**Kick-off: air-driven rotary table for handling machines**

Builders of pick-and-place machines order turning units from our catalogue and bolt them between an arm and a gripper. They need a compact air-driven table that swings a part half a turn and back and reports each end. We plan 1,500 a year.

**Performance**
- Swing 180°, with each end adjustable by 5° either way.
- Torque 1.8 N m at 0.5 MPa and 3.8 N m at 1.0 MPa.
- Works on filtered air from 0.15 to 1.0 MPa; proof pressure 1.5 MPa.
- 90° in 0.07 to 0.3 s. The customer's valve and speed controllers set the pace.
- Takes 0.07 J at each end of the swing. Above that, customers fit their own shock absorbers.
- Table load: 60 N radial, 80 N thrust (8.2 kg hanging), 2.9 N m tilting.
- Face and rim runout 0.03 mm at most.
- A 24 V signal for each end.

**Room**
- Body within 65 mm square, 140 mm long overall, and 80 mm deep over anything that sticks out.
- 850 g at most, with sensors.
- Units stand side by side, so air connections and end adjustment must be reached from one side.

**It must fit existing tooling**
- Gripper side: eight M5 screws on a 41 mm circle, a 30 mm centring spigot and a 4 mm pin.
- Machine side: M6 screws on a 48 mm square at either end of the body, a 53.5 mm centring bore at the table end, or two M6 through-bolts 43 mm apart, crosswise in either direction. 4 mm locating pins on the sides.
- Air: two M5 ports.

We have a general machine shop with turning, milling and grinding. Outside firms supply castings, sheet metal, mouldings in plastic and rubber, sections, forgings, heat treatment and plating.

**Design reasoning**

**What the brief comes down to**

Three load cases size the unit:
- **Air.** Torque at 0.5 MPa sets the swept volume. The structure must hold 1.5 MPa.
- **The blow at the end.** If bolt and lever give about 0.08 mm, 0.07 J makes a peak of 2 × 0.07 / 0.00008 ≈ 1.8 kN. This is far more than the 60 N and 80 N of working load.
- **Tilt.** 2.9 N m must not disturb a table that runs true to 0.03 mm.

**1. One vane turns the table directly**

A rack and pinion is the usual rival. With a 16 mm pinion, 190° needs 26.5 mm of travel. The rack is that long and moves as far again, so with pistons and end caps it needs about 75 mm across, against 65 mm allowed. It also adds backlash. Two vanes would double the torque, but with two stoppers in the chamber neither can swing 180°.

The chamber has a 34 mm bore, a 12 mm hub and 35 mm of length. Torque is 0.5 × 35 × (17² − 6²) / 2 = 2.2 N m. I expect the seals to take 0.2 to 0.3 N m, which leaves 1.9 to 2.0 N m. A 32 mm chamber would give 1.9 N m, or 1.6 to 1.7 N m after the seals, and so probably miss the 1.8 N m asked. A 28 mm bore would need 55 mm of length and make the unit 147 mm long. A 40 mm bore would bring the port block's raised ring within 1 mm of the customer's M6 threads.

**2. Table and drive are separate units**

If shaft and table were one rigid piece, four bearings would fight over one line. So the table has its own bearings in body C, and the vane has its own in bodies A and B. A guide on the shaft slides in a slot of the table's stopper lever. Its 0.2 mm of play takes up the offset between the units. That leaves about 0.8° of lost motion between vane and lever, but none at the ends, where the lever itself rests on a bolt.

**3. The blow stays out of the shaft**

Stopping the vane inside the chamber would give no adjustment. It would also send 1.8 kN × 19 mm = 34 N m through an 8 mm shaft, about 340 MPa in shear. Instead the lever, screwed to the table hub, has a lug that meets two M6 set screws 19 mm from the axis. One turn moves an end by 3°. Bolts and ports share one face.

The four M4 table screws, at 3 N m each, hold about 4 × 3.75 kN × 0.15 × 13 mm = 29 N m by friction. That is under 34 N m, so two 4 mm dowels carry the blow. The lug sees 1,800 × 3.5 / (8 × 9² / 6) ≈ 58 MPa in bending.

**4. A preloaded pair keeps the table true**

Two plain deep-groove bearings side by side with 0.01 mm of clearance would let the face tilt by 0.01 / 7 × 52 = 0.07 mm. I use a matched back-to-back angular contact pair, 25 × 37 × 7, which carries over a span of 21 mm. Tilt adds 2.9 / 0.021 = 138 N a row. The blow, 33 mm behind the front load centre, puts 1.8 × 33 / 21 = 2.8 kN on the rear row, which bears about 3 kN at rest. Lever and retainer each have 0.6 mm of room to draw, so a pair that is under its width is still clamped.

**5. The chamber splits inside its bore**

A flat cover would leave a sharp corner that a rubber lip can't fill. So both ends have a 2.5 mm corner radius, and the joint crosses the bore: 24.8 mm lies in body A and 10.2 mm in body B. The price is a seam that one spot of the vane's lip runs along on every stroke. A narrow rib on body A butts at the bore, with an O-ring round it, and both edges must be free of burrs.

At proof pressure the joint sees 1.5 × π × 18.8² ≈ 1,670 N, or 560 N on each of three M4 screws.

**6. Rotor and stopper carry the air**

With the vane opposite the stopper, air pushes the rotor sideways with 1.0 × 35 × (17 + 6) = 805 N, or 403 N a bearing. If the units are offset, the guide drives on one end and pushes the overhung shaft end with about 330 N at right angles to this. That is about 380 N at the front bearing, which then sees √(403² + 380²) ≈ 550 N. A 698 bears 910 N at rest.

Vane and shaft are one piece of C45. The stopper is PBT-GF30 with a peg at each end. Each peg takes 1.0 × 35 × 11 / 2 = 193 N, about 17 MPa in bending, or 30 MPa at its rounded root. Wings against the bore keep it from turning into the hub.

The sliding lips are 1.7 mm wide with round crests, squeezed 0.25 mm on the vane and 0.3 mm on the stopper. A flat lip would press on a wider band and raise the starting pressure. Shaft O-rings sit outside the end walls, each held in by a stainless back-up ring.

**7. The ends are sensed from outside**

A magnet turns with the rear shaft end inside a resin barrel. Two reed switches sit outside it, in blocks that can be moved round a T-slot. No wire crosses a moving joint. The two leads leave rearwards, and the air hoses go to the port face.

**Making it, at 1,500 a year**

- Body C: 6063-T6 extrusion, sawn, turned at both ends, drilled. The section gives the outline and side reliefs, so outside only the pin slots are milled.
- Bodies A and B, table, retainer: 6061-T6, turned and milled. Chamber and end seats need turned accuracy anyway, so a casting would save little. These four and body C are anodised.
- Stopper lever: C45, turned and milled, lug and slot induction hardened, nickel plated.
- Vane shaft: C45, turned and milled, journals ground between centres, hub polished where the stopper seal wipes it.
- Guide: 420 stainless, milled, hardened, flanks ground. Its retainer: sawn key steel, zinc plated.
- Back-up rings: 303 stainless, turned.
- Vane seal: nitrile, moulded onto the shaft. Stopper seal: nitrile, moulded flat.
- Stopper and switch parts: PBT-GF30, injection moulded with 0.6° of draft. Holding blocks: sawn from an extruded section.
- Bought: bearings, O-rings, clip, dowels, screws, nuts, magnet, reed switches.

**Putting it together**

1. Seat the table bearings in body C and screw down the retainer.
2. Push in the table with its dowels. Screw the lever to its hub from inside, so the table face shows no screw heads.
3. Fit the adjusting bolts and lock nuts.
4. Fit shaft O-rings, back-up rings and shaft bearings into bodies A and B from outside, and the joint's O-ring on body A's rib.
5. Stretch the seal over the stopper, lay it against the hub, and slide rotor and stopper into body A, greased.
6. Close with body B and three screws. Fit clip, guide and retainer, and test for leaks.
7. Hold the table against bolt A, clock the vane by its rear flat, and join the units with a dowel and four M4 screws.
8. Fit magnet lever and switch base. Drop in the switch blocks, then fit the cover.

For service, four screws part the drive from the table, whose bearings stay clamped.

**Check against the brief**

- Swing 180°, ±5° at each end: met, at 3° a turn. 5° takes 1.7 mm of bolt, and 4.8 mm stands outside each lock nut.
- Torque: to be tested. After the seals I expect 1.9 to 2.0 N m at 0.5 MPa and about 4.1 at 1.0 MPa, so the margin at 0.5 MPa may be only 0.1 N m.
- Start at 0.15 MPa: to be tested; I estimate 0.13 MPa, or 0.6 N m, as seals that have rested drag about twice as much as moving ones.
- Proof pressure 1.5 MPa: to be tested. The front shaft bearing would see about 830 N of its 910 N.
- 90° in 0.07 to 0.3 s: to be tested with the customer's valve.
- 0.07 J: to be tested. The rear table bearing has only about 7% in hand, and there is no cushion. Tilt uses that up (2.8 + 0.14 ≈ 3.0 kN), and preload comes on top. So before release the bolts need cushioned tips or the table a stronger bearing pair, unless the stop is measured to give clearly more than 0.08 mm.
- Table loads: met at 138 N a row from tilt, plus the small direct loads, against about 3 kN. But 0.07 J allows only 0.0013 kg m² at 0.3 s and 0.00007 kg m² at 0.07 s, table included, if the end speed is twice the mean. Even at 0.3 s, an 8.2 kg disc within that limit is about 35 mm across, so most heavy loads need outside shock absorbers.
- Runout 0.03 mm: to be tested on every unit.
- End signals: to be tested. Each switch stays closed over roughly 90°, so its block must be moved round until it closes near the stop.
- Size: met. The body is 59 mm square (65 allowed) and 127 mm long (140), and 69 mm deep over the bolts, or about 71 mm at the widest swing (80).
- Mass: met at about 745 g of 850 g, with switches and leads.
- One-side access: met, with both M5 ports and both bolts on one face.
- Tooling fits: met. The table has eight M5 on 41 mm, a 30 H9 recess and a 4 H9 slot. The body has M6 on a 48 mm square at both ends, a 53.5 h9 collar, 6.6 mm cross holes 43 mm apart both ways, and 4 mm pin holes on three sides.

There is no brake: if the air fails, only the drag of the seals holds the table. In mid-swing that may be as little as 0.2 N m. With the axis level, 60 N hanging more than 0.2 N m / 60 N ≈ 3 mm off centre could then swing down onto someone's hand. This stays open: before release, the catalogue must tell customers to balance such a load, or to fit a lock on the machine that holds it without air.

design.py (build123d, millimetres) builds the pieces and their assembly, and ends with product, the parts list, where each made piece names the folder of its shop programs. Its other words: bodies: what moves as one, the first standing still; joins: how the copies of a body hold; joints: a tree, each at 0 in the pose drawn; stops: copies that meet at the end of a range; cables: drawn only; order: each copy with the way it comes from, and how far; show: about six seconds of the product at work; stands: false if it is held, hung or bolted down; mounted: what a wall, door or bench holds; in_place: wound, tied or threaded where it sits; yearly: how many are made in a year; spec: the ratings, loads, sizes and flows of such a product; drives: what moves each axis; tools: tool points with their payload; tolerances: datums, sizes and fits that matter, by piece. Part 1 of 2:

FILE: design.py
"""Pneumatic single-vane rotary table, size 20, 180 degrees, precision type with switch unit.

It hangs table down, with ports and adjusting bolts toward -y. Port A and bolt A lie on the +x side.
"Front" is the table's end, "rear" the switch unit's.
"""
import math

from build123d import *

# ---------------------------------------------------------------- general
SWING = 180  # 170 to 190 by the adjusting bolts, 3 degrees a turn
EDGE, LEAD_IN, COUNTERSINK = 0.3, 0.5, 0.2  # broken edges, the mouths of seats, the mouths of threads
SLIP, SPIGOT_PLAY, MOULD_PLAY = 0.04, 0.08, 0.2  # play of small pilots, of the bodies' spigots, and of moulded seats
DOWEL_PRESS, BEARING_PRESS = 0.02, 0.01  # interference: dowels m6, shaft bearing seats N7
DRAFT, ROOT_R = 0.6, 0.5  # degrees of draft, and the radius in inside corners
SCREW_M, SMALL_M, SWITCH_M = 4, 3, 2
PITCH = {2: 0.4, 3: 0.5, 4: 0.7, 5: 0.8, 6: 1.0}  # ISO 261 coarse threads
CLEAR = {2: 2.2, 3: 3.4, 4: 4.3}  # ISO 273 clearance holes
DRILL_POINT = 140

# ---------------------------------------------------------------- bought parts
TABLE_BEARING_BORE, TABLE_BEARING_D, TABLE_BEARING_W, TABLE_BEARING_SPLIT = 25, 37, 7, (28.8, 29.3)  # 71805 AC
SHAFT_D, SHAFT_BEARING_D, SHAFT_BEARING_W, SHAFT_BEARING_SPLIT = 8, 19, 6, (11.5, 12)  # 698
SHAFT_CORD, BODY_CORD = 1.5, 1  # O-rings
CLIP_GROOVE_D, CLIP_GROOVE_W, CLIP_D, CLIP_T, CLIP_MOUTH = 6, 0.75, 12, 0.7, 5.2  # DIN 6799
DOWEL_D, DOWEL_L, DOWEL_IN, DOWEL_CLEAR = 4, 12, 7, 4.1  # ISO 2338
REAMING, REAMER_ROOM = 0.2, 0.7  # a reamed hole is drilled so much smaller and deeper
LOCK_NUT_FLATS, LOCK_NUT_H, LOCK_NUT_TURNS = 10, 5.2, (30, 45)  # ISO 4032 M6
KNURLS, KNURL_DEPTH = 30, 0.12  # straight knurl on the heads of the socket screws
SMALL_NUT_FLATS, SMALL_NUT_H = 5.5, 2.4  # ISO 4032 M3
MAGNET_D, MAGNET_L = 4, 6
SWITCH_D, SWITCH_L, LEAD_D = 4, 13, 2.4

# ---------------------------------------------------------------- table
TABLE_D, TABLE_T, RIM_H, SCALE_D = 52, 10, 4.5, 51.6  # rim 52 h9
RECESS_D, RECESS_DEPTH = 30, 4.5  # 30 H9
WELL_D, WELL_DEPTH = 18, 9.5
LOAD_M, LOAD_PCD, LOAD_COUNT = 5, 41, 8
PIN_W, PIN_SLOT_L = 4, 6  # for locating pins, 4 H9
TABLE_SLOT_ANGLE, TABLE_SLOT_DEPTH = -22.5, 5
TICK_STEP, TICK_FROM, TICK_TO, LONG_TICK_EVERY = 2, 30, 330, 10  # degrees
TICK_SHORT, TICK_LONG, TICK_DEPTH = 2, 3.5, 0.12  # engraved
SHOULDER_D, SHOULDER_Z = 28, 15  # bears on the inner ring only
PILOT_D, PILOT_L = 8, 3
RING_GAP = 0.6  # lets lever and retainer clamp a matched pair that is up to 0.5 under its width (ISO 492)
HUB_END = SHOULDER_Z + 2 * TABLE_BEARING_W - RING_GAP
TABLE_SCREW_L, TABLE_SCREW_PCD, TABLE_SCREW_DEPTH, TABLE_DOWEL_PCD = 12, 16, 11, 18

# ---------------------------------------------------------------- bearing retainer
TABLE_GAP, RETAINER_D, RETAINER_T = 0.5, 52, 5.9
INDEX_L = 4  # engraved
LIP_D = 34.5  # bears on the outer ring only
BUTTON_L, BUTTON_PCD, BUTTON_BORE_D, BUTTON_BORE_DEPTH, BUTTON_DEPTH = 10, 44, 6.2, 2.2, 7

# ---------------------------------------------------------------- body C, the table housing
BLOCK, BLOCK_CORNER, BLOCK_H = 59, 4, 34
COLLAR_D, COLLAR_H = 53.5, 5  # 53.5 h9
MOUNT_M, MOUNT_SQUARE, MOUNT_DEPTH = 6, 48, 7
CROSS_D, CROSS_PITCH, CROSS_Z = 6.6, 43, 10  # for M6 bolts
BOLT_M, BOLT_L, BOLT_PITCH, BOLT_Z = 6, 35, 38, 22.5
RELIEF_W, RELIEF_FLOOR_W, RELIEF_DEPTH = 30, 26, 0.75  # on the three sides without ports
PIN_HOLE_Z, PIN_HOLE_DEPTH, PIN_SLOT_Z, PIN_SLOT_DEPTH = 4, 4, 24, 3
POCKET_D, POCKET_Z, SPIGOT_D, SPIGOT_H = 46, 14.5, 48, 4
JOIN_L, JOIN_X, JOIN_Y, JOIN_DEPTH, JOIN_DOWEL = 12, 25, 16, 7.5, (16, 25)

# ---------------------------------------------------------------- body B, the port block
PORT_BLOCK, PORT_BLOCK_H = BLOCK - 2 * RELIEF_DEPTH, 11  # flush with body C on the port side
PORT_M, PORT_PITCH, PORT_Z = 5, 13, 5.5  # air ports M5 x 0.8
PORT_DEPTH, PASSAGE_D = 6, 3.5
RING_D, RING_H, CUP_SEAT_Z = 54, 2, 10
NOSE_D, FLOOR_D, FLOOR_H, JOIN_SEAT_Z = 25, 36, 7, 6

# ---------------------------------------------------------------- chamber, and its joint between bodies A and B
CHAMBER_D, CHAMBER_L, CHAMBER_Z, CHAMBER_CORNER = 34, 35, -2, 2.5
# The lips run over the joint, so both mouths stay sharp, lapped free of burrs, and butt without a groove;
# the lips' round corners are the lead-in. A narrow rib on body A bears at the bore, and its O-ring centres it.
RIB_D, RIB_H, RIB_GLAND_D, JOINT_GAP = 36, 1.8, 37.6, 0.05
GLAND_D, GLAND_W, WEB_T, WEB_BORE = 11.5, 2, 0.8, 9.4  # a web parts each shaft O-ring's gland from the chamber
RAMP_ANGLE, GLAND_ANGLE = 20, 30  # O-rings ride up these slopes onto the shaft and into their glands
BACKUP_D, BACKUP_BORE, BACKUP_T, BACKUP_NOSE = 18.9, 9.1, 1, 0.7
BACKUP_RELIEF_D, BACKUP_RELIEF = 16.5, 0.2  # it bears on the outer ring only
SEAT_DEPTH = WEB_T + GLAND_W + BACKUP_NOSE  # from an end wall to the floor of its bearing seat
END_WALL = SEAT_DEPTH + BACKUP_T + SHAFT_BEARING_W
NOSE_H = END_WALL - CHAMBER_Z

# ---------------------------------------------------------------- body A, the vane cup
CUP_D, CUP_H = 50, 31
NOTCH_W, NOTCH_DEPTH, BODY_PCD = 8, 4.5, 43
BODY_SCREW_ANGLES, BASE_SCREW_ANGLES = (-90, 30, 150), (-30, 90, 210)
BODY_SCREW_L, BODY_SCREW_DEPTH, BASE_SCREW_L, BASE_SCREW_DEPTH = 35, 9.6, 12, 7.5
BOSS_D = NOSE_D  # holds the rear bearing, under the switch base
CUP_DEPTH = CHAMBER_Z + CHAMBER_L - CUP_SEAT_Z
BOSS_H = CUP_DEPTH + END_WALL - CUP_H

# ---------------------------------------------------------------- vane shaft and its seal
# 0.5 MPa x 35 x (17^2 - 6^2) / 2 is 2.2 N m, of which the seals take 0.2 to 0.3.
# At 1.0 MPa the air puts 400 N on each bearing, and the front one carries 550 N if the guide drives on one end;
# at the proof pressure 600 and 830 N. A 698 bears 910 N at rest.
JOURNAL_D = SHAFT_D - 0.01  # 8 g6
HUB_D, LAND_D, CENTRE_DEPTH = 12, 9, 2.5
# The lips centre the rotor. The guide is clamped against the front bearing and the clip stands behind the rear one,
# so the shaft keeps both bearings and seals in against the air, and no screw loads them.
END_PLAY = 0.2  # at the clip, 0.05 to 0.35
SHAFT_FRONT, SHAFT_REAR = 35.5, 38.5  # from the middle of the chamber
SHAFT_FLAT_X, FRONT_FLAT_L = -3, 7.3
VANE_R, VANE_L, VANE_T, VANE_ROOT_R, KEY_HOLE_D, KEY_HOLE_X = 15, 31, 4, 6.2, 3, 11
PAD_X, PAD_L, PAD_T, PAD_CORNER, SEAL_LIP_W = 16.2, 34, 8, 2, 1.7
VANE_SQUEEZE, STOPPER_SQUEEZE = 0.25, 0.3  # both seals are 70 Shore A
CREST_R = 0.8  # the lips that slide are round, so that they press on a narrow band and ride over the grease
COLLAR_TIP_D = 11.7  # the rubber collars taper, and swell to the hub's size when squeezed
PANEL_W, PANEL_L, PANEL_T, PANEL_CORNER, DIMPLE_D = 5, 25, 5.8, 1, 2.4

# ---------------------------------------------------------------- stopper and its seal
# At 1.0 MPa each peg carries 193 N: 17 MPa of bending, 30 at its rounded root.
PEG_HOLE_D, PEG_HOLE_DEPTH, PEG_PLAY, PEG_END, PEG_FOOT_D, CORE_D = 7, 2.8, 0.1, 20.1, 8, 3
PEG_D, PEG_R = PEG_HOLE_D - PEG_PLAY, (CHAMBER_D + HUB_D) / 4
STOPPER_L, STOPPER_PLAY, GROOVE_W, GROOVE_DEPTH, EYE_D = 32, 0.4, 2.5, 1.3, 9.4
WEDGE = [(2.2, -5), (4.8, -10.2), (4.8, -13.5), (3.4, -17)]  # one flank, cut back to clear the port
WING = [(3, -13.8), (11, -10.2), (11, -17), (3, -17)]  # lies against the bore, behind the port
WING_L, WING_PLAY = 10, 0.1  # the wings let the stopper turn by less than a degree

# ---------------------------------------------------------------- stopper lever, guide and retainer
NECK_D, NECK_Z, DISC_D, DISC_Z, DISC_T = 33, 1, 44, 8, 4
LUG_W, LUG_X, LUG_H, LUG_ROOT_R = 9, 14, 7, 1
HEAD_ROOM_D, HEAD_ROOM_Z = 7.5, 2
LEVER_DOWEL_D = DOWEL_D + 0.01  # reamed 4 H7, so that the dowels pass the blow at the stops
SLOT_L, SLOT_Z, SLOT_CORNER, CLAMP_ROOM_X, CLAMP_ROOM_W = 35, 6, 3.5, -17.5, 22
GUIDE_L, GUIDE_T, GUIDE_H, GUIDE_GAP, GUIDE_LEAD = 27, 11, 7.5, 0.5, 0.7  # 4.3 of each flank bears
GUIDE_PLAY = 0.2  # takes up the offset between shaft and table
GUIDE_COLLAR_D, GUIDE_COLLAR_H = 11, 0.5  # bears on the inner ring only
BAR_L, BAR_W, CLAMP_SCREW_L, CLAMP_SCREW_PITCH, CLAMP_DEPTH = 21, 6, 12, 14, 7.5  # square key steel
CLAMP_GAP = 0.3  # lets the screws draw the retainer onto the shaft's flat
GUIDE_X = SHAFT_FLAT_X + CLAMP_GAP

# ---------------------------------------------------------------- switch unit
FLANGE_D, FLANGE_H, SCREW_NOTCH_W, SCREW_SEAT_Z = CUP_D, 4.5, 7, 1
BARREL_D, BARREL_H, RAIL_GAP, COVER_H, COVER_EDGE = 25, 22.5, 2.4, 5.1, 1
HOLDER_X, HOLDER_Y, HOLDER_L, EAR_X, EAR_END = 18, (-3.2, 7.8), 16.4, 15.7, 21.5
WALL, DECK_T, TAB_PLAY = 1.8, 1.6, 0.2
RAIL_D, RAIL_LAND = 22, 3  # T-slot for the holding blocks
BACK_D, BACK_T, BACK_H = 14.6, 1.2, 4  # the slot's back wall keeps the holding blocks at their screws
POST_D, POST_TOP, POST_FOOT, POST_HOLE_D, COVER_SCREW_D, COVER_SCREW_L = 6.4, 25, 16, 2.5, 2.9, 9.5
COVER_T, COVER_WELL_D, COVER_WELL_DEPTH, COVER_SOCKET = 2.3, 6.2, 3.5, 1.5
MAGNET_HUB_D, MAGNET_HUB_H, MAGNET_X, MAGNET_BOSS_D = 13, 8, 7.1, 6.4
SET_SCREW_L, SET_SCREW_Z, NUT_SEAT_X, NUT_BOSS_X, NUT_BOSS_W, NUT_BOSS_CORNER = 5, 4.4, -6.6, -8.5, 9, 1
HOLDER_FOOT, HOLDER_WALL, HOLDER_LIFT, EAR_Y, EAR_CORNER, SWITCH_Y, SWITCH_SCREW_L = 9, 1.4, 0.5, 2.6, 2, 4.3, 8
LAMP_D, LAMP_Z = 2, 12.5  # window for the switch's indicator
NUT_BLOCK_X, NUT_BLOCK_W, NUT_BLOCK_H = 7.5, 7, 6.4
RAIL_H = (NUT_BLOCK_H - RAIL_GAP) / 2  # a block that stands on the deck has its thread in the middle of the slot
SLOPE = math.tan(math.radians(DRAFT))
BARREL_ROOT_R = BARREL_D / 2 + (BARREL_H - RAIL_LAND - FLANGE_H) * SLOPE
SWITCH_X = math.sqrt((BARREL_ROOT_R + SWITCH_D / 2) ** 2 - SWITCH_Y ** 2)
SWITCH_Z = HOLDER_LIFT + HOLDER_WALL  # above the flange
RAIL_Z = BARREL_H + RAIL_GAP / 2 - FLANGE_H  # middle of the T-slot, above the flange

# ---------------------------------------------------------------- heights above the table's face
Z_RETAINER = TABLE_T + TABLE_GAP
Z_C = Z_RETAINER + RETAINER_T + RING_GAP + COLLAR_H
Z_LEVER = SHOULDER_Z + 2 * TABLE_BEARING_W
Z_GUIDE = Z_LEVER + SLOT_Z + GUIDE_GAP
Z_BAR = Z_GUIDE + GUIDE_H - BAR_W / 2
Z_B = Z_C + BLOCK_H
Z_A = Z_B + CUP_SEAT_Z
Z_VANE = Z_B + CHAMBER_Z + CHAMBER_L / 2
Z_BASE = Z_A + CUP_H
Z_FLANGE = Z_BASE + FLANGE_H
Z_COVER = Z_BASE + BARREL_H + RAIL_GAP
Z_MAGNET_LEVER = Z_VANE + SHAFT_REAR - MAGNET_HUB_H

# ---------------------------------------------------------------- distances from the middle of the chamber
GLAND_END = CHAMBER_L / 2 + WEB_T + GLAND_W
LAND_END = GLAND_END + END_PLAY
RAMP_END = LAND_END + (LAND_D - JOURNAL_D) / 2 / math.tan(math.radians(RAMP_ANGLE))
SEAT_FLOOR = CHAMBER_L / 2 + SEAT_DEPTH
CLIP_Z = CHAMBER_L / 2 + END_WALL + END_PLAY


def polar(diameter, angles):
    return [(diameter / 2 * math.cos(math.radians(a)), diameter / 2 * math.sin(math.radians(a))) for a in angles]


def corners(x, y):
    return [(x, y), (-x, y), (-x, -y), (x, -y)]


# ---------------------------------------------------------------- hole patterns
DIAGONALS = (45, 135, 225, 315)
LOAD_HOLES = polar(LOAD_PCD, range(0, 360, 360 // LOAD_COUNT))
TABLE_SCREWS = polar(TABLE_SCREW_PCD, DIAGONALS)
TABLE_DOWELS = polar(TABLE_DOWEL_PCD, (90, 180))  # a quarter turn apart, so that the lever fits one way only
BUTTON_SCREWS = polar(BUTTON_PCD, DIAGONALS)
MOUNT_HOLES = corners(MOUNT_SQUARE / 2, MOUNT_SQUARE / 2)
JOIN_SCREWS = corners(JOIN_X, JOIN_Y)
BODY_SCREWS = polar(BODY_PCD, BODY_SCREW_ANGLES)
BASE_SCREWS = polar(BODY_PCD, BASE_SCREW_ANGLES)
PLAIN_SIDES = (0, 90, 180)
BOLT_THREAD_DEPTH = BLOCK / 2 - LUG_W / 2 + 2
TICKS = [(a, TICK_SHORT if a % LONG_TICK_EVERY else TICK_LONG) for a in range(TICK_FROM, TICK_TO + 1, TICK_STEP)]

# ---------------------------------------------------------------- half sections of the turned pieces
# Each corner is (radius, z), (radius, z, chamfer) or (radius, z, size, ROUND).
ROUND = "round"
GLAND_SLOPE = math.tan(math.radians(GLAND_ANGLE))
GLAND_MOUTH_R, RIB_LEAD = GLAND_D / 2 + BACKUP_NOSE * GLAND_SLOPE, 0.4
SEAT_R, CUP_SEAT = (SHAFT_BEARING_D - BEARING_PRESS) / 2, CUP_SEAT_Z - JOINT_GAP
TABLE_SECTION = {
    "pilot centre": (0, HUB_END - PILOT_L),
    "pilot corner": (PILOT_D / 2, HUB_END - PILOT_L),
    "pilot mouth": (PILOT_D / 2, HUB_END, EDGE),
    "hub end": (TABLE_BEARING_BORE / 2, HUB_END, LEAD_IN),
    "hub root": (TABLE_BEARING_BORE / 2, SHOULDER_Z),
    "shoulder": (SHOULDER_D / 2, SHOULDER_Z),
    "neck": (SHOULDER_D / 2, TABLE_T),
    "scale edge": (SCALE_D / 2, TABLE_T, 0.2),
    "scale root": (SCALE_D / 2, RIM_H + (TABLE_D - SCALE_D) / 2),
    "rim step": (TABLE_D / 2, RIM_H),
    "rim": (TABLE_D / 2, 0, LEAD_IN),
    "recess mouth": (RECESS_D / 2, 0, LEAD_IN),
    "recess corner": (RECESS_D / 2, RECESS_DEPTH),
    "well mouth": (WELL_D / 2, RECESS_DEPTH, LEAD_IN),
    "well corner": (WELL_D / 2, WELL_DEPTH),
    "well centre": (0, WELL_DEPTH),
}
RETAINER_SECTION = {
    "rear edge": (RETAINER_D / 2, RETAINER_T, EDGE),
    "front edge": (RETAINER_D / 2, 0, EDGE),
    "lip front": (LIP_D / 2, 0, EDGE),
    "lip rear": (LIP_D / 2, SHOULDER_Z - Z_RETAINER),
    "seat corner": (TABLE_BEARING_D / 2 + SLIP, SHOULDER_Z - Z_RETAINER),
    "seat mouth": (TABLE_BEARING_D / 2 + SLIP, RETAINER_T, EDGE),
}
BODY_C_SECTION = {
    "collar edge": (COLLAR_D / 2, -COLLAR_H, EDGE),
    "collar root": (COLLAR_D / 2, 0),
    "front corner": (BLOCK, 0),
    "rear corner": (BLOCK, BLOCK_H),
    "register mouth": (SPIGOT_D / 2, BLOCK_H, EDGE),
    "register corner": (SPIGOT_D / 2, BLOCK_H - SPIGOT_H - EDGE),
    "pocket mouth": (POCKET_D / 2, BLOCK_H - SPIGOT_H - EDGE),
    "pocket corner": (POCKET_D / 2, POCKET_Z),
    "throat rear": (LIP_D / 2, POCKET_Z, 1),
    "throat front": (LIP_D / 2, Z_LEVER - Z_C),
    "seat corner": (TABLE_BEARING_D / 2, Z_LEVER - Z_C),
    "seat mouth": (TABLE_BEARING_D / 2, -COLLAR_H, LEAD_IN),
}
BODY_B_SECTION = {
    "nose edge": (NOSE_D / 2, -NOSE_H, EDGE),
    "nose root": (NOSE_D / 2, -FLOOR_H),
    "floor edge": (FLOOR_D / 2, -FLOOR_H, EDGE),
    "floor root": (FLOOR_D / 2, -SPIGOT_H),
    "spigot edge": ((SPIGOT_D - SPIGOT_PLAY) / 2, -SPIGOT_H, LEAD_IN),
    "spigot root": ((SPIGOT_D - SPIGOT_PLAY) / 2, 0),
    "front corner": (PORT_BLOCK, 0),
    "rear corner": (PORT_BLOCK, PORT_BLOCK_H),
    "ring root": (RING_D / 2, PORT_BLOCK_H),
    "ring edge": (RING_D / 2, PORT_BLOCK_H + RING_H, EDGE),
    "register mouth": (CUP_D / 2, PORT_BLOCK_H + RING_H, EDGE),
    "register corner": (CUP_D / 2, CUP_SEAT),
    "rib gland mouth": (RIB_GLAND_D / 2 + RIB_LEAD * GLAND_SLOPE, CUP_SEAT),
    "rib gland": (RIB_GLAND_D / 2, CUP_SEAT - RIB_LEAD),
    "rib seat": (RIB_GLAND_D / 2, CUP_SEAT_Z - RIB_H),
    "chamber mouth": (CHAMBER_D / 2, CUP_SEAT_Z - RIB_H),
    "chamber corner": (CHAMBER_D / 2, CHAMBER_Z, CHAMBER_CORNER, ROUND),
    "web rear": (WEB_BORE / 2, CHAMBER_Z),
    "web front": (WEB_BORE / 2, CHAMBER_Z - WEB_T),
    "gland corner": (GLAND_D / 2, CHAMBER_Z - WEB_T),
    "gland end": (GLAND_D / 2, CHAMBER_Z - WEB_T - GLAND_W),
    "gland mouth": (GLAND_MOUTH_R, CHAMBER_Z - SEAT_DEPTH),
    "seat corner": (SEAT_R, CHAMBER_Z - SEAT_DEPTH),
    "seat mouth": (SEAT_R, -NOSE_H, EDGE),
}
BODY_A_SECTION = {
    "rib edge": (RIB_D / 2, -RIB_H, 0.2),
    "rib root": (RIB_D / 2, 0),
    "front edge": ((CUP_D - SPIGOT_PLAY) / 2, 0, LEAD_IN),
    "rear edge": ((CUP_D - SPIGOT_PLAY) / 2, CUP_H, 0.2),
    "boss root": (BOSS_D / 2, CUP_H),
    "boss edge": (BOSS_D / 2, CUP_H + BOSS_H, EDGE),
    "seat mouth": (SEAT_R, CUP_H + BOSS_H, EDGE),
    "seat corner": (SEAT_R, CUP_DEPTH + SEAT_DEPTH),
    "gland mouth": (GLAND_MOUTH_R, CUP_DEPTH + SEAT_DEPTH),
    "gland end": (GLAND_D / 2, CUP_DEPTH + WEB_T + GLAND_W),
    "gland corner": (GLAND_D / 2, CUP_DEPTH + WEB_T),
    "web rear": (WEB_BORE / 2, CUP_DEPTH + WEB_T),
    "web front": (WEB_BORE / 2, CUP_DEPTH),
    "chamber corner": (CHAMBER_D / 2, CUP_DEPTH, CHAMBER_CORNER, ROUND),
    "chamber mouth": (CHAMBER_D / 2, -RIB_H),
}
BACKUP_SECTION = {
    "nose edge": ((GLAND_D - SLIP) / 2, -BACKUP_NOSE),
    "nose root": ((GLAND_D - SLIP) / 2, 0),
    "rim front": (BACKUP_D / 2, 0, 0.2),
    "rim rear": (BACKUP_D / 2, BACKUP_T),
    "relief mouth": (BACKUP_RELIEF_D / 2, BACKUP_T),
    "relief corner": (BACKUP_RELIEF_D / 2 - BACKUP_RELIEF, BACKUP_T - BACKUP_RELIEF),
    "bore rear": (BACKUP_BORE / 2, BACKUP_T - BACKUP_RELIEF),
    "bore front": (BACKUP_BORE / 2, -BACKUP_NOSE),
}
SHAFT_SECTION = {
    "front centre": (0, CENTRE_DEPTH - SHAFT_FRONT),
    "front centre mouth": (CENTRE_DEPTH * math.tan(math.radians(30)), -SHAFT_FRONT),
    "front end": (JOURNAL_D / 2, -SHAFT_FRONT, LEAD_IN),
    "front journal": (JOURNAL_D / 2, -RAMP_END),
    "front ramp": (LAND_D / 2, -LAND_END),
    "front land": (LAND_D / 2, -VANE_L / 2),
    "front tip": (VANE_R, -VANE_L / 2),
    "rear tip": (VANE_R, VANE_L / 2),
    "rear land": (LAND_D / 2, VANE_L / 2),
    "rear ramp": (LAND_D / 2, LAND_END),
    "rear journal": (JOURNAL_D / 2, RAMP_END),
    "rear end": (JOURNAL_D / 2, SHAFT_REAR, LEAD_IN),
    "rear centre mouth": (CENTRE_DEPTH * math.tan(math.radians(30)), SHAFT_REAR),
    "rear centre": (0, SHAFT_REAR - CENTRE_DEPTH),
}
LEVER_SECTION = {
    "pilot centre": (0, -PILOT_L),
    "pilot end": ((PILOT_D - SLIP) / 2, -PILOT_L, LEAD_IN),
    "pilot root": ((PILOT_D - SLIP) / 2, 0, ROOT_R, ROUND),
    "shoulder": (SHOULDER_D / 2, 0),
    "shoulder root": (SHOULDER_D / 2, NECK_Z, ROOT_R, ROUND),
    "neck edge": (NECK_D / 2, NECK_Z, LEAD_IN),
    "neck": (NECK_D / 2, DISC_Z, 1, ROUND),
    "disc edge": (DISC_D / 2, DISC_Z, LEAD_IN),
    "lug end": (DISC_D / 2, DISC_Z + DISC_T + LUG_H, EDGE),
    "lug centre": (0, DISC_Z + DISC_T + LUG_H),
}


def chamfered(section):
    """Each corner's name with its point, or with the two ends of its chamfer or round."""
    spots = list(section.values())
    points = {}
    for k, (name, (r, z, *size)) in enumerate(section.items()):
        points[name] = [(r, z)]
        if size:
            ways = [Vector(n[0] - r, n[1] - z).normalized() * size[0] for n in (spots[k - 1], spots[(k + 1) % len(spots)])]
            points[name] = [(r + way.X, z + way.Y) for way in ways]
    return points


def outline(section):
    ends = chamfered(section)
    return [point for name, corner in section.items() for point in ([corner[:3]] if ROUND in corner else ends[name])]


def drill_depth(size, depth):
    """How deep the tap drill goes under a thread of that depth."""
    return depth + 2 * PITCH[size]


def point_length(diameter):
    return diameter / 2 / math.tan(math.radians(DRILL_POINT / 2))


class Revolved(BasePartObject):
    """A half section of (radius, z) points, turned about z. A third number rounds that corner."""

    def __init__(self, points, mode=Mode.ADD):
        face = Face(Wire.make_polygon([(r, 0, z) for r, z, *_ in points]))
        for r, z, radius in (point for point in points if len(point) == 3):
            face = face.fillet_2d(radius, [face.vertices().sort_by_distance((r, 0, z))[0]])
        super().__init__(Solid.revolve(face, 360, Axis.Z), mode=mode)


class TappedHole(Revolved):
    """A countersunk thread that runs down from its place; a blind one ends in the tap drill's point."""

    def __init__(self, size, depth, through=False):
        r, core, floor = size / 2, (size - PITCH[size]) / 2, drill_depth(size, depth)
        end = [(0, -depth)] if through else [(core, -depth), (core, -floor), (0, -floor - point_length(2 * core))]
        super().__init__([(0, 0), (r + COUNTERSINK, 0), (r, -COUNTERSINK), (r, -depth), *end], Mode.SUBTRACT)


class PlainHole(Revolved):
    """A flat-bottomed hole that runs down from its place."""

    def __init__(self, diameter, depth):
        super().__init__([(0, 0), (diameter / 2, 0), (diameter / 2, -depth), (0, -depth)], Mode.SUBTRACT)


class CrossHole(Revolved):
    """A through hole with both mouths countersunk."""

    def __init__(self, diameter, length):
        r, mouth = diameter / 2, diameter / 2 + COUNTERSINK
        super().__init__([(0, 0), (mouth, 0), (r, -COUNTERSINK), (r, COUNTERSINK - length), (mouth, -length), (0, -length)], Mode.SUBTRACT)


class ReamedHole(Revolved):
    """A reamed hole with its lead-in; a blind one has the drilled hole under it."""

    def __init__(self, diameter, depth, through=False):
        r, core, floor = diameter / 2, (round(diameter, 1) - REAMING) / 2, depth + REAMER_ROOM
        end = [(0, -depth)] if through else [(core, -depth), (core, -floor), (0, -floor - point_length(2 * core))]
        super().__init__([(0, 0), (r + COUNTERSINK, 0), (r, -COUNTERSINK), (r, -depth), *end], Mode.SUBTRACT)


def front(z):
    """A face that looks toward the table."""
    return Plane((0, 0, z), x_dir=(1, 0, 0), z_dir=(0, 0, -1))


def side(angle, distance):
    """An upright face that looks outward at that angle; its y is the piece's z."""
    (x, y), = polar(2, [angle])
    return Plane((x * distance, y * distance, 0), x_dir=(-y, x, 0), z_dir=(x, y, 0))


def notches(angles, width):
    """Round-ended notches that open outward from the screw circle of the vane cup."""
    with BuildSketch(mode=Mode.PRIVATE) as sketch:
        for angle in angles:
            with Locations(Rot(0, 0, angle) * Pos(BODY_PCD / 2 + width / 2, 0)):
                SlotCenterToCenter(width, width)
    return sketch.sketch


def pocket(sketch, height, radius):
    """The room above a sketch, with rounded corners at its floor."""
    with BuildPart() as room:
        extrude(sketch, amount=height)
        fillet(room.edges().group_by(Axis.Z)[0], radius)
    return room.part


def lip_section():
    """The chamber's half section, larger by the squeeze: the outline of the stopper seal."""
    r, z, corner = CHAMBER_D / 2 + STOPPER_SQUEEZE, CHAMBER_L / 2 + STOPPER_SQUEEZE, CHAMBER_CORNER + STOPPER_SQUEEZE
    return [(0, -z), (r, -z, corner), (r, z, corner), (0, z)]


def vee(radius, depth):
    """The section of an engraved or knurled line that lies on +x."""
    return [(radius - depth, 0), (radius + depth, -2 * depth), (radius + depth, 2 * depth)]


# ================================================================ table unit
def make_table():
    with BuildPart() as table:
        Revolved(outline(TABLE_SECTION))
        with Locations(front(0)), Locations(*LOAD_HOLES):
            TappedHole(LOAD_M, TABLE_T, through=True)
        with BuildSketch():
            with PolarLocations(LOAD_PCD / 2, 1, TABLE_SLOT_ANGLE):
                SlotOverall(PIN_SLOT_L, PIN_W)
        extrude(amount=TABLE_SLOT_DEPTH, mode=Mode.SUBTRACT)
        with Locations(Plane.XY.offset(HUB_END)):
            with Locations(*TABLE_SCREWS):
                TappedHole(SCREW_M, TABLE_SCREW_DEPTH)
            with Locations(*TABLE_DOWELS):
                ReamedHole(DOWEL_D - DOWEL_PRESS, DOWEL_IN)
        for length in (TICK_SHORT, TICK_LONG):
            with BuildSketch(Plane.XY.offset(TABLE_T)):
                with Locations(*[Rot(0, 0, angle) for angle, size in TICKS if size == length]):
                    Polygon(*vee(SCALE_D / 2, TICK_DEPTH), align=None)
            extrude(amount=-length, mode=Mode.SUBTRACT)
    return table.part


def make_bearing_retainer():
    with BuildPart() as retainer:
        Revolved(outline(RETAINER_SECTION))
        with Locations(front(0)), Locations(*BUTTON_SCREWS):
            PlainHole(CLEAR[SMALL_M], RETAINER_T)
            PlainHole(BUTTON_BORE_D, BUTTON_BORE_DEPTH)
        with BuildSketch():  # the line that the scale is read against
            with Locations(Rot(0, 0, -90)):
                Polygon(*vee(RETAINER_D / 2, TICK_DEPTH), align=None)
        extrude(amount=INDEX_L, mode=Mode.SUBTRACT)
    return retainer.part


def block_outline():
    """The extruded section of body C."""
    half, flat, floor = BLOCK / 2, BLOCK / 2 - BLOCK_CORNER, BLOCK / 2 - RELIEF_DEPTH
    relief = [(half, -RELIEF_W / 2), (floor, -RELIEF_FLOOR_W / 2), (floor, RELIEF_FLOOR_W / 2), (half, RELIEF_W / 2)]
    points = []
    for angle in (*PLAIN_SIDES, 270):
        edge = [(half, -flat), *(relief if angle in PLAIN_SIDES else []), (half, flat)]
        points += [Vector(point).rotate(Axis.Z, angle) for point in edge]
    return [(point.X, point.Y) for point in points]


def make_body_c():
    with BuildPart() as body:
        with BuildSketch(Plane.XY.offset(-COLLAR_H)):
            Polygon(*block_outline(), align=None)
        extrude(amount=COLLAR_H + BLOCK_H)
        Revolved(outline(BODY_C_SECTION), Mode.INTERSECT)
        with Locations(front(0)), Locations(*MOUNT_HOLES):
            TappedHole(MOUNT_M, MOUNT_DEPTH)
        with Locations(front(-COLLAR_H)), Locations(*BUTTON_SCREWS):
            TappedHole(SMALL_M, BUTTON_DEPTH)
        with Locations(Plane.XY.offset(BLOCK_H)):
            with Locations(*JOIN_SCREWS):
                TappedHole(SCREW_M, JOIN_DEPTH)
            with Locations(JOIN_DOWEL):
                ReamedHole(DOWEL_D - DOWEL_PRESS, DOWEL_IN)
        with Locations(side(0, BLOCK / 2), side(-90, BLOCK / 2)), Locations((0, CROSS_Z)), GridLocations(CROSS_PITCH, 0, 2, 1):
            CrossHole(CROSS_D, BLOCK)
        with Locations(side(-90, BLOCK / 2)), Locations((0, BOLT_Z)), GridLocations(BOLT_PITCH, 0, 2, 1):
            TappedHole(BOLT_M, BOLT_THREAD_DEPTH)
        floors = [side(angle, BLOCK / 2 - RELIEF_DEPTH) for angle in PLAIN_SIDES]
        with Locations(*floors), Locations((0, PIN_HOLE_Z)):
            ReamedHole(PIN_W, PIN_HOLE_DEPTH)
        with BuildSketch(*floors):
            with Locations((0, PIN_SLOT_Z)):
                SlotOverall(PIN_SLOT_L, PIN_W, rotation=90)
        extrude(amount=-PIN_SLOT_DEPTH, mode=Mode.SUBTRACT)
    return body.part


def make_stopper_lever():
    """Clamps the inner rings against the table. Its lug meets the adjusting bolts, and its slot takes the guide."""
    top = DISC_Z + DISC_T
    with BuildSketch(Plane.XY.offset(top)) as clearing:
        Circle(DISC_D)
        with Locations((LUG_X, 0)):
            RectangleRounded(LUG_X, LUG_W, LUG_ROOT_R, align=(Align.MIN, Align.CENTER), mode=Mode.SUBTRACT)
    with BuildSketch(Plane.XY.offset(SLOT_Z)) as slot, Locations((GUIDE_X + GUIDE_T / 2, 0)):
        RectangleRounded(GUIDE_T, SLOT_L, SLOT_CORNER)
    with BuildSketch(Plane.XY.offset(SLOT_Z)) as clamp_room, Locations((CLAMP_ROOM_X, 0)):
        RectangleRounded(SLOT_CORNER - CLAMP_ROOM_X, CLAMP_ROOM_W, SLOT_CORNER, align=(Align.MIN, Align.CENTER))
    round_the_lug = pocket(clearing.sketch, DISC_D, LUG_ROOT_R)
    for_the_guide, for_the_clamp = [pocket(sketch.sketch, DISC_D, ROOT_R) for sketch in (slot, clamp_room)]
    with BuildPart() as lever:
        Revolved(outline(LEVER_SECTION))
        add(round_the_lug, mode=Mode.SUBTRACT)
        add(for_the_guide, mode=Mode.SUBTRACT)
        chamfer(lever.edges(Select.LAST).group_by(Axis.Z)[-1], LEAD_IN)
        add(for_the_clamp, mode=Mode.SUBTRACT)
        with Locations(Plane.XY.offset(top)), Locations(*TABLE_SCREWS):
            PlainHole(CLEAR[SCREW_M], top)
            PlainHole(HEAD_ROOM_D, top - HEAD_ROOM_Z)
        with Locations(*[Pos(x, y) * front(0).location for x, y in TABLE_DOWELS]):
            ReamedHole(LEVER_DOWEL_D, SLOT_Z, through=True)
    return lever.part


# ================================================================ drive unit
def port_block_outline():
    """Body C's octagon, set back to the floor of its reliefs on the three plain sides."""
    half, flat = PORT_BLOCK / 2, BLOCK - BLOCK_CORNER - PORT_BLOCK / 2
    right = [(BLOCK / 2 - BLOCK_CORNER, -BLOCK / 2), (half, -flat), (half, flat), (flat, half)]
    return right + [(-x, y) for x, y in right[::-1]]


def make_body_b():
    with BuildPart() as body:
        with BuildSketch(Plane.XY.offset(-NOSE_H)):
            Polygon(*port_block_outline(), align=None)
        extrude(amount=NOSE_H + PORT_BLOCK_H + RING_H)
        Revolved(outline(BODY_B_SECTION), Mode.INTERSECT)
        with Locations(Plane.XY.offset(CUP_SEAT)), Locations(*BODY_SCREWS):
            TappedHole(SCREW_M, BODY_SCREW_DEPTH)
        with Locations((0, -PEG_R, CHAMBER_Z + CHAMBER_CORNER)):
            PlainHole(PEG_HOLE_D, CHAMBER_CORNER + PEG_HOLE_DEPTH)
        with Locations(Plane.XY.offset(PORT_BLOCK_H)):
            with Locations(*MOUNT_HOLES):
                TappedHole(MOUNT_M, PORT_BLOCK_H, through=True)
            with Locations(*JOIN_SCREWS):
                PlainHole(CLEAR[SCREW_M], PORT_BLOCK_H)
            with Locations(JOIN_DOWEL):
                PlainHole(DOWEL_CLEAR, PORT_BLOCK_H)
        with BuildSketch(Plane.XY.offset(JOIN_SEAT_Z)):
            with Locations(*corners(JOIN_X + NOTCH_W / 2, JOIN_Y)):
                SlotCenterToCenter(NOTCH_W, NOTCH_W)
        extrude(amount=PORT_BLOCK_H, mode=Mode.SUBTRACT)
        with Locations(side(-90, BLOCK / 2)), Locations((0, PORT_Z)), GridLocations(PORT_PITCH, 0, 2, 1):
            TappedHole(PORT_M, PORT_DEPTH)
            PlainHole(PASSAGE_D, BLOCK / 2 - PEG_R)
    return body.part


def make_body_a():
    with BuildPart() as body:
        Revolved(outline(BODY_A_SECTION))
        with BuildSketch(Plane.XY.offset(CUP_H)):
            add(notches(BODY_SCREW_ANGLES + BASE_SCREW_ANGLES, NOTCH_W))
        extrude(amount=-NOTCH_DEPTH, mode=Mode.SUBTRACT)
        with Locations(Plane.XY.offset(CUP_H - NOTCH_DEPTH)):
            with Locations(*BODY_SCREWS):
                PlainHole(CLEAR[SCREW_M], CUP_H - NOTCH_DEPTH)
            with Locations(*BASE_SCREWS):
                TappedHole(SMALL_M, BASE_SCREW_DEPTH)
        with Locations(front(CUP_DEPTH - CHAMBER_CORNER)), Locations((0, PEG_R)):
            PlainHole(PEG_HOLE_D, CHAMBER_CORNER + PEG_HOLE_DEPTH)
    return body.part


def vane_section():
    with BuildSketch(mode=Mode.PRIVATE) as section:
        Circle(HUB_D / 2)
        Rectangle(2 * VANE_R, VANE_T, align=(Align.MIN, Align.CENTER))
        fillet(section.vertices().filter_by_position(Axis.X, 0, HUB_D / 2 - 0.1), VANE_ROOT_R)
    return section.sketch


def make_vane_shaft():
    with BuildPart() as shaft:
        Revolved(outline(SHAFT_SECTION))
        with BuildSketch():
            Circle(VANE_R + 1)
            add(vane_section(), mode=Mode.SUBTRACT)
        extrude(amount=VANE_L / 2, both=True, mode=Mode.SUBTRACT)
        with BuildSketch(Plane.XY.offset(CLIP_Z)):
            Circle(SHAFT_D)
            Circle(CLIP_GROOVE_D / 2, mode=Mode.SUBTRACT)
        extrude(amount=CLIP_GROOVE_W, mode=Mode.SUBTRACT)
        with Locations(side(90, PAD_T / 2)), Locations((-KEY_HOLE_X, 0)):  # keys the rubber
            PlainHole(KEY_HOLE_D, PAD_T)
        with Locations((SHAFT_FLAT_X, 0, FRONT_FLAT_L - SHAFT_FRONT)):
            Box(SHAFT_D, SHAFT_D, SHAFT_FRONT, align=(Align.MAX, Align.CENTER, Align.MAX), mode=Mode.SUBTRACT)
        with Locations((SHAFT_FLAT_X, 0, SHAFT_REAR - MAGNET_HUB_H)):
            Box(SHAFT_D, SHAFT_D, SHAFT_REAR, align=(Align.MAX, Align.CENTER, Align.MIN), mode=Mode.SUBTRACT)
    return shaft.part


def vane_lip():
    """A bead with a round crest that follows the chamber, larger by the squeeze."""
    with BuildPart() as lip:
        with BuildSketch(Plane.XZ) as plan:
            Rectangle(CHAMBER_D / 2 + VANE_SQUEEZE, CHAMBER_L + 2 * VANE_SQUEEZE, align=(Align.MIN, Align.CENTER))
            fillet(plan.vertices().group_by(Axis.X)[-1], CHAMBER_CORNER + VANE_SQUEEZE)
        extrude(amount=SEAL_LIP_W / 2, both=True)
        fillet([edge for flank in lip.faces().filter_by(Axis.Y) for edge in flank.edges().sort_by(Axis.X)[1:]], CREST_R)
    return lip.part


def make_vane_seal():
    """Rubber moulded on the vane: a frame round a sunk panel, with a lip that wipes the bore and both end walls.

    The lip ends in a collar on each end of the hub, so that no air goes round the shaft from one side to the other.
    """
    from_axis, tip = (Align.MIN, Align.CENTER, Align.CENTER), CHAMBER_L / 2 + VANE_SQUEEZE
    with BuildPart() as seal:
        Box(PAD_X, PAD_T, PAD_L, align=from_axis)
        fillet(seal.edges().filter_by(Axis.Y).group_by(Axis.X)[-1], PAD_CORNER)
        add(vane_lip())
        with BuildSketch(Plane.XZ.offset(PANEL_T / 2), Plane.XZ.offset(-PAD_T / 2)):
            with Locations((KEY_HOLE_X, 0)):
                RectangleRounded(PANEL_W, PANEL_L, PANEL_CORNER)
        extrude(amount=(PAD_T - PANEL_T) / 2, mode=Mode.SUBTRACT)
        with Locations(*[Pos(KEY_HOLE_X, 0) * side(angle, PANEL_T / 2).location for angle in (90, -90)]):
            PlainHole(DIMPLE_D, ROOT_R)
        Revolved([(0, -tip), (COLLAR_TIP_D / 2, -tip), (HUB_D / 2, -VANE_L / 2), (HUB_D / 2, VANE_L / 2), (COLLAR_TIP_D / 2, tip), (0, tip)])
        add(make_vane_shaft(), mode=Mode.SUBTRACT)
    return seal.part


def peg_section():
    foot, r = STOPPER_L / 2, PEG_D / 2
    return [(0, foot - ROOT_R), (PEG_FOOT_D / 2, foot - ROOT_R), (PEG_FOOT_D / 2, foot), (r, foot, ROOT_R), (r, PEG_END - EDGE), (r - EDGE, PEG_END), (0, PEG_END)]


def make_stopper():
    """The wedge that parts the chamber between the two ports. Its pegs take the air's load, and its wings keep it from turning."""
    bore, waist = CHAMBER_D / 2 - WING_PLAY, CORE_D / 2 - PEG_END * SLOPE
    with BuildPart() as stopper:
        with BuildSketch():
            Polygon(*WING[::-1], align=None)
            mirror(about=Plane.YZ)
        extrude(amount=WING_L / 2, taper=DRAFT)
        Revolved([(0, 0), (bore, 0), (bore - WING_L / 2 * SLOPE, WING_L / 2 - LEAD_IN), (bore - LEAD_IN, WING_L / 2), (0, WING_L / 2)], Mode.INTERSECT)
        with BuildSketch():
            Polygon(*[(-x, y) for x, y in WEDGE], *WEDGE[::-1], align=None)
            Circle(CHAMBER_D / 2 - STOPPER_PLAY, mode=Mode.INTERSECT)
            Circle(HUB_D / 2 + STOPPER_PLAY, mode=Mode.SUBTRACT)
            with Locations((0, -HUB_D / 2), (0, -CHAMBER_D / 2)):
                Rectangle(GROOVE_W, 2 * GROOVE_DEPTH, mode=Mode.SUBTRACT)
        extrude(amount=STOPPER_L / 2, taper=DRAFT)
        with Locations((0, -PEG_R)):
            Revolved(peg_section())
            Revolved([(0, 0), (waist, 0), (CORE_D / 2, PEG_END), (0, PEG_END)], Mode.SUBTRACT)
        mirror(about=Plane.XY)
    return stopper.part


def make_stopper_seal():
    """A frame against hub, bore and both end walls, with an eye round each peg."""
    width, length = (CHAMBER_D - HUB_D) / 2, 2 * CHAMBER_L
    with BuildPart() as seal:
        with Locations((0, STOPPER_SQUEEZE - HUB_D / 2)):
            Box(SEAL_LIP_W, CHAMBER_D, length, align=(Align.CENTER, Align.MAX, Align.CENTER))
        fillet(seal.edges().filter_by(Axis.Z).group_by(Axis.Y)[-1], CREST_R)
        with Locations((0, -PEG_R)):
            Cylinder(EYE_D / 2, length)
            with GridLocations(EYE_D + SEAL_LIP_W, 0, 2, 1):
                Box(EYE_D, width, STOPPER_L, mode=Mode.SUBTRACT)
            with Locations(Plane.XY, front(0)):
                Revolved(peg_section(), Mode.SUBTRACT)
        Revolved(lip_section(), Mode.INTERSECT)
        with BuildSketch(), Locations((0, -PEG_R)):  # follows the draft of the stopper's grooves, so that the squeeze is even
            Rectangle(2 * EYE_D, width - 2 * GROOVE_DEPTH)
        extrude(amount=STOPPER_L / 2, both=True, taper=DRAFT, mode=Mode.SUBTRACT)
    return seal.part


def make_back_up_ring():
    """Its nose closes the O-ring's gland, and its rim lies between the floor of the seat and the bearing."""
    with BuildPart() as ring:
        Revolved(outline(BACKUP_SECTION))
    return ring.part


def make_stopper_guide():
    """Sits on the front shaft end and slides in the lever's slot, so that the table's bearings alone set its runout."""
    with BuildPart() as guide:
        with BuildSketch() as plan:
            with Locations((GUIDE_X + GUIDE_T / 2, 0)):
                Rectangle(GUIDE_T - GUIDE_PLAY, GUIDE_L)
            with Locations((-(SHAFT_D + SLIP) / 2, 0)):
                SlotCenterToCenter(SHAFT_D, SHAFT_D + SLIP, mode=Mode.SUBTRACT)
        extrude(amount=GUIDE_H)
        chamfer(guide.faces().sort_by(Axis.Z)[0].edges(), GUIDE_LEAD)
        with BuildSketch(Plane.XY.offset(GUIDE_H)):
            add(plan.sketch)
            Circle(GUIDE_COLLAR_D / 2, mode=Mode.INTERSECT)
        extrude(amount=GUIDE_COLLAR_H)
        with Locations(side(180, -GUIDE_X - GUIDE_PLAY / 2)), Locations((0, GUIDE_H - BAR_W / 2)), GridLocations(CLAMP_SCREW_PITCH, 0, 2, 1):
            TappedHole(SMALL_M, CLAMP_DEPTH)
    return guide.part


def make_lever_retainer():
    with BuildPart() as bar:
        with BuildSketch():
            Rectangle(BAR_L, BAR_W)
            with GridLocations(CLAMP_SCREW_PITCH, 0, 2, 1):
                Circle(CLEAR[SMALL_M] / 2, mode=Mode.SUBTRACT)
        extrude(amount=BAR_W)
    return bar.part


# ================================================================ switch unit
def make_switch_base():
    """A flange with three tabs that sit in the cup's notches, and the barrel that the magnet turns in."""
    deck, hollow, post = BARREL_H - RAIL_H, FLANGE_H - WALL, POST_D / 2
    flange = [(FLANGE_D / 2, 0), (FLANGE_D / 2 - FLANGE_H * SLOPE, FLANGE_H, EDGE)]
    inner, back, lean = BARREL_ROOT_R - WALL, BACK_D / 2, BACK_H * SLOPE
    back_wall = [(back, deck), (back - lean, deck + BACK_H, EDGE), (back - lean - BACK_T, deck + BACK_H, EDGE), (back - 2 * lean - BACK_T, deck, ROOT_R)]
    with BuildPart() as base:
        Revolved([*flange, (BARREL_ROOT_R, FLANGE_H, ROOT_R), (BARREL_D / 2, BARREL_H - RAIL_LAND), (BARREL_D / 2, BARREL_H),
                  (RAIL_D / 2, BARREL_H), (RAIL_D / 2, deck), *back_wall, (post + (POST_TOP - deck) * SLOPE, deck, ROOT_R),
                  (post, POST_TOP, EDGE), (0, POST_TOP), (0, 0)])
        with BuildSketch():
            Circle(FLANGE_D / 2 - WALL)
            add(notches(BASE_SCREW_ANGLES, SCREW_NOTCH_W + 2 * WALL), mode=Mode.SUBTRACT)
        extrude(amount=hollow, mode=Mode.SUBTRACT)
        fillet(base.edges().filter_by_position(Axis.Z, hollow - EDGE, hollow + EDGE), ROOT_R)
        Revolved([(0, hollow), (inner, hollow), (inner - (deck - DECK_T - hollow) * SLOPE, deck - DECK_T, ROOT_R),
                  (post, deck - DECK_T, ROOT_R), (post, POST_FOOT), (0, POST_FOOT)], Mode.SUBTRACT)
        with BuildSketch():
            add(notches(BASE_SCREW_ANGLES, NOTCH_W - TAB_PLAY))
            Circle(CUP_D / 2, mode=Mode.INTERSECT)
        extrude(amount=-NOTCH_DEPTH, taper=DRAFT)
        with BuildSketch(Plane.XY.offset(SCREW_SEAT_Z)):
            add(notches(BASE_SCREW_ANGLES, SCREW_NOTCH_W))
        extrude(amount=FLANGE_H, taper=-DRAFT, mode=Mode.SUBTRACT)
        with Locations(Plane.XY.offset(SCREW_SEAT_Z)), Locations(*BASE_SCREWS):
            PlainHole(CLEAR[SMALL_M], SCREW_SEAT_Z + NOTCH_DEPTH)
        with Locations((0, 0, POST_TOP)):
            PlainHole(POST_HOLE_D, POST_TOP)
    return base.part


def make_switch_cover():
    """Its skirt and the barrel's rim are the two lips of the T-slot that runs all round."""
    seat, floor = POST_TOP - BARREL_H - RAIL_GAP, COVER_H - COVER_WELL_DEPTH
    ceiling, foot, socket, boss = COVER_H - COVER_T, seat - COVER_SOCKET, (POST_D + MOULD_PLAY) / 2, COVER_WELL_D / 2 + DECK_T
    with BuildPart() as cover:
        Revolved([(BARREL_D / 2, 0), (BARREL_D / 2, ceiling), (BARREL_D / 2 - COVER_T * SLOPE, COVER_H, COVER_EDGE),
                  (COVER_WELL_D / 2 + COVER_WELL_DEPTH * SLOPE, COVER_H), (COVER_WELL_D / 2, floor, EDGE), (CLEAR[SMALL_M] / 2, floor),
                  (CLEAR[SMALL_M] / 2, seat), (socket, seat, EDGE), (socket, foot, EDGE), (boss - (ceiling - foot) * SLOPE, foot),
                  (boss, ceiling, ROOT_R), (RAIL_D / 2, ceiling, ROOT_R), (RAIL_D / 2, 0)])
    return cover.part

def magnet_lever_moulding():
    with BuildPart() as lever:
        with BuildSketch():
            Circle(MAGNET_HUB_D / 2)
            with Locations((MAGNET_X / 2, 0)):
                SlotCenterToCenter(MAGNET_X, MAGNET_BOSS_D)
        extrude(amount=MAGNET_HUB_H, taper=DRAFT)
        with BuildSketch():
            with Locations((NUT_BOSS_X, 0)):
                RectangleRounded(-NUT_BOSS_X, NUT_BOSS_W, NUT_BOSS_CORNER, align=(Align.MIN, Align.CENTER))
        extrude(amount=MAGNET_HUB_H, taper=DRAFT)
        with BuildSketch():
            Circle((SHAFT_D + MOULD_PLAY) / 2)
            with Locations((SHAFT_FLAT_X - MOULD_PLAY / 2, 0)):
                Rectangle(SHAFT_D, SHAFT_D, align=(Align.MAX, Align.CENTER), mode=Mode.SUBTRACT)
        extrude(amount=MAGNET_HUB_H, mode=Mode.SUBTRACT)
        with Locations((MAGNET_X, 0, MAGNET_HUB_H)):
            PlainHole(MAGNET_D + MOULD_PLAY, MAGNET_L)
        with Locations((NUT_SEAT_X, 0, SET_SCREW_Z - SMALL_NUT_FLATS / math.sqrt(3))):
            Box(SMALL_NUT_H + MOULD_PLAY, SMALL_NUT_FLATS + MOULD_PLAY, MAGNET_HUB_H, align=(Align.MIN, Align.CENTER, Align.MIN), mode=Mode.SUBTRACT)
    return lever.part


def make_magnet_lever():
    """Turns with the rear shaft end. Its set screw runs in a captive nut and bears on the flat."""
    with BuildPart() as lever:
        add(magnet_lever_moulding())
        with Locations(side(180, -NUT_BOSS_X)), Locations((0, SET_SCREW_Z)):
            PlainHole(CLEAR[SMALL_M], -NUT_BOSS_X)
    return lever.part


def switch_block_seat():
    """The barrel, as the switch block lies on it."""
    return [(0, 0), (BARREL_ROOT_R, 0), (BARREL_D / 2, BARREL_H - RAIL_LAND - FLANGE_H), (BARREL_D / 2, BARREL_H), (0, BARREL_H)]


def switch_block_outside():
    low, high = HOLDER_Y
    with BuildPart() as block:
        with BuildSketch(Plane.YZ.offset(HOLDER_FOOT)) as plan:
            Polygon((low, HOLDER_LIFT), (high, HOLDER_LIFT), (high, HOLDER_L), (EAR_Y, HOLDER_L), (EAR_Y, EAR_END), (low, EAR_END), align=None)
            fillet(plan.vertices().group_by(Axis.Y)[-1], EAR_CORNER)
        extrude(amount=HOLDER_X - HOLDER_FOOT, taper=DRAFT)
        with Locations((EAR_X, 0, HOLDER_L - (EAR_X - HOLDER_FOOT) * SLOPE)):
            Box(HOLDER_X, HOLDER_X, EAR_END, align=(Align.MIN, Align.CENTER, Align.MIN), mode=Mode.SUBTRACT)
        chamfer(block.faces().sort_by(Axis.X)[-1].edges().filter_by(lambda edge: edge.center().Z < HOLDER_L - 1), LEAD_IN)
    return block.part


def make_switch_block_a():
    """Holds a reed switch, potted in its groove, against the barrel. One screw through its ear draws it to the holding block."""
    low, groove = HOLDER_Y[0], SWITCH_D + MOULD_PLAY
    with BuildPart() as block:
        add(switch_block_outside())
        Revolved(switch_block_seat(), Mode.SUBTRACT)
        for width, length in ((groove, SWITCH_L + MOULD_PLAY), (LEAD_D + 2 * MOULD_PLAY, HOLDER_L)):
            with BuildSketch(Plane.XY.offset(SWITCH_Z)):
                with Locations((SWITCH_X / 2, SWITCH_Y)):
                    SlotCenterToCenter(SWITCH_X, width)
            extrude(amount=length, mode=Mode.SUBTRACT)
        with BuildSketch(Plane.YZ.offset(HOLDER_FOOT)):
            with Locations((low + HOLDER_WALL, SWITCH_Z)):
                RectangleRounded(SWITCH_Y - groove / 2 - low - 2 * HOLDER_WALL, SWITCH_L, ROOT_R, align=Align.MIN)
        extrude(amount=HOLDER_X - HOLDER_WALL - HOLDER_FOOT, taper=DRAFT, mode=Mode.SUBTRACT)
        fillet(block.edges(Select.LAST).group_by(Axis.X)[-1], EDGE)
        with Locations(side(0, EAR_X)), Locations((0, RAIL_Z)):
            PlainHole(CLEAR[SWITCH_M], EAR_X)
        with Locations(side(0, HOLDER_X)), Locations((SWITCH_Y, LAMP_Z)):
            PlainHole(LAMP_D, HOLDER_X - SWITCH_X)
    return block.part


def make_switch_block_b():
    with BuildPart() as block:
        add(make_switch_block_a())
        mirror(about=Plane.YZ, mode=Mode.REPLACE)
    return block.part


def make_holding_block():
    with BuildPart() as block:
        with BuildSketch():
            Circle(RAIL_D / 2)
            with Locations((NUT_BLOCK_X, 0)):
                Rectangle(RAIL_D, NUT_BLOCK_W, align=(Align.MIN, Align.CENTER), mode=Mode.INTERSECT)
        extrude(amount=NUT_BLOCK_H / 2, both=True)
        with Locations(side(0, RAIL_D / 2)):
            TappedHole(SWITCH_M, RAIL_D / 2, through=True)
    return block.part


# ================================================================ bought parts
def shank(size, length):
    tip = 0.12 * size
    return [(0, -length), (size / 2 - tip, -length), (size / 2, tip - length), (size / 2, 0)]


def hex_socket(top, across_flats):
    with BuildSketch(Plane.XY.offset(top), mode=Mode.PRIVATE) as sketch:
        RegularPolygon(across_flats / 2, 6, major_radius=False)
    return sketch.sketch


def make_cap_screw(size, length):  # ISO 4762
    head, key = {3: (5.5, 2.5), 4: (7, 3)}[size]
    with BuildPart() as screw:
        Revolved([*shank(size, length), (head / 2, 0), (head / 2, 0.9 * size), (0.45 * head, size), (0, size)])
        extrude(hex_socket(size, key), amount=-0.55 * size, mode=Mode.SUBTRACT)
        with BuildSketch(Plane.XY.offset(0.15 * size)), PolarLocations(0, KNURLS):
            Polygon(*vee(head / 2, KNURL_DEPTH), align=None)
        extrude(amount=size, mode=Mode.SUBTRACT)
    return screw.part


def make_button_screw(length):  # ISO 7380 M3
    with BuildPart() as screw:
        with BuildSketch(Plane.XZ):
            with BuildLine():
                Polyline((1.2, 1.65), (0, 1.65), *shank(3, length), (2.85, 0), (2.85, 0.25))
                RadiusArc((2.85, 0.25), (1.2, 1.65), -3.7)
            make_face()
        revolve()
        extrude(hex_socket(1.65, 2), amount=-1, mode=Mode.SUBTRACT)
    return screw.part


def make_pan_screw(size, length, pointed=False):  # ISO 7045, or ISO 7049 if pointed
    head, high = {2: (4, 1.6), 2.9: (5.5, 2.4), 3: (5.6, 2.4)}[size]
    stem = [(0, -length), (0.1 * size, -length), (size / 2, 0.8 * size - length), (size / 2, 0)] if pointed else shank(size, length)
    with BuildPart() as screw:
        Revolved([*stem, (head / 2, 0), (head / 2, high), (0, high)])
        fillet(screw.edges().group_by(Axis.Z)[-1], 0.5 * high)
        with BuildSketch(Plane.XY.offset(high)):
            Rectangle(0.5 * head, 0.12 * head)
            Rectangle(0.12 * head, 0.5 * head)
        extrude(amount=-0.6 * high, mode=Mode.SUBTRACT)
    return screw.part


def make_set_screw(size, length):  # ISO 4026
    with BuildPart() as screw:
        Revolved([*shank(size, length)[:3], (size / 2, -0.1 * size), (0.4 * size, 0), (0, 0)])
        extrude(hex_socket(0, size / 2), amount=-0.55 * size, mode=Mode.SUBTRACT)
    return screw.part


def make_nut(size, flats, high):  # ISO 4032
    bore, face, corner, bevel = size / 2, 0.48 * flats, 0.6 * flats, 0.07 * flats
    with BuildPart() as nut:
        with BuildSketch():
            RegularPolygon(flats / 2, 6, major_radius=False)
        extrude(amount=high)
        Revolved([(bore, COUNTERSINK), (bore + COUNTERSINK, 0), (face, 0), (corner, bevel), (corner, high - bevel), (face, high),
                  (bore + COUNTERSINK, high), (bore, high - COUNTERSINK)], Mode.INTERSECT)
    return nut.part


def make_bearing_ring(seat, other, width, edge):
    """The inner or outer ring of a ball bearing; the edges of its seat are rounded."""
    with BuildPart() as ring:
        Revolved([(seat / 2, 0, edge), (other / 2, 0), (other / 2, width), (seat / 2, width, edge)])
    return ring.part
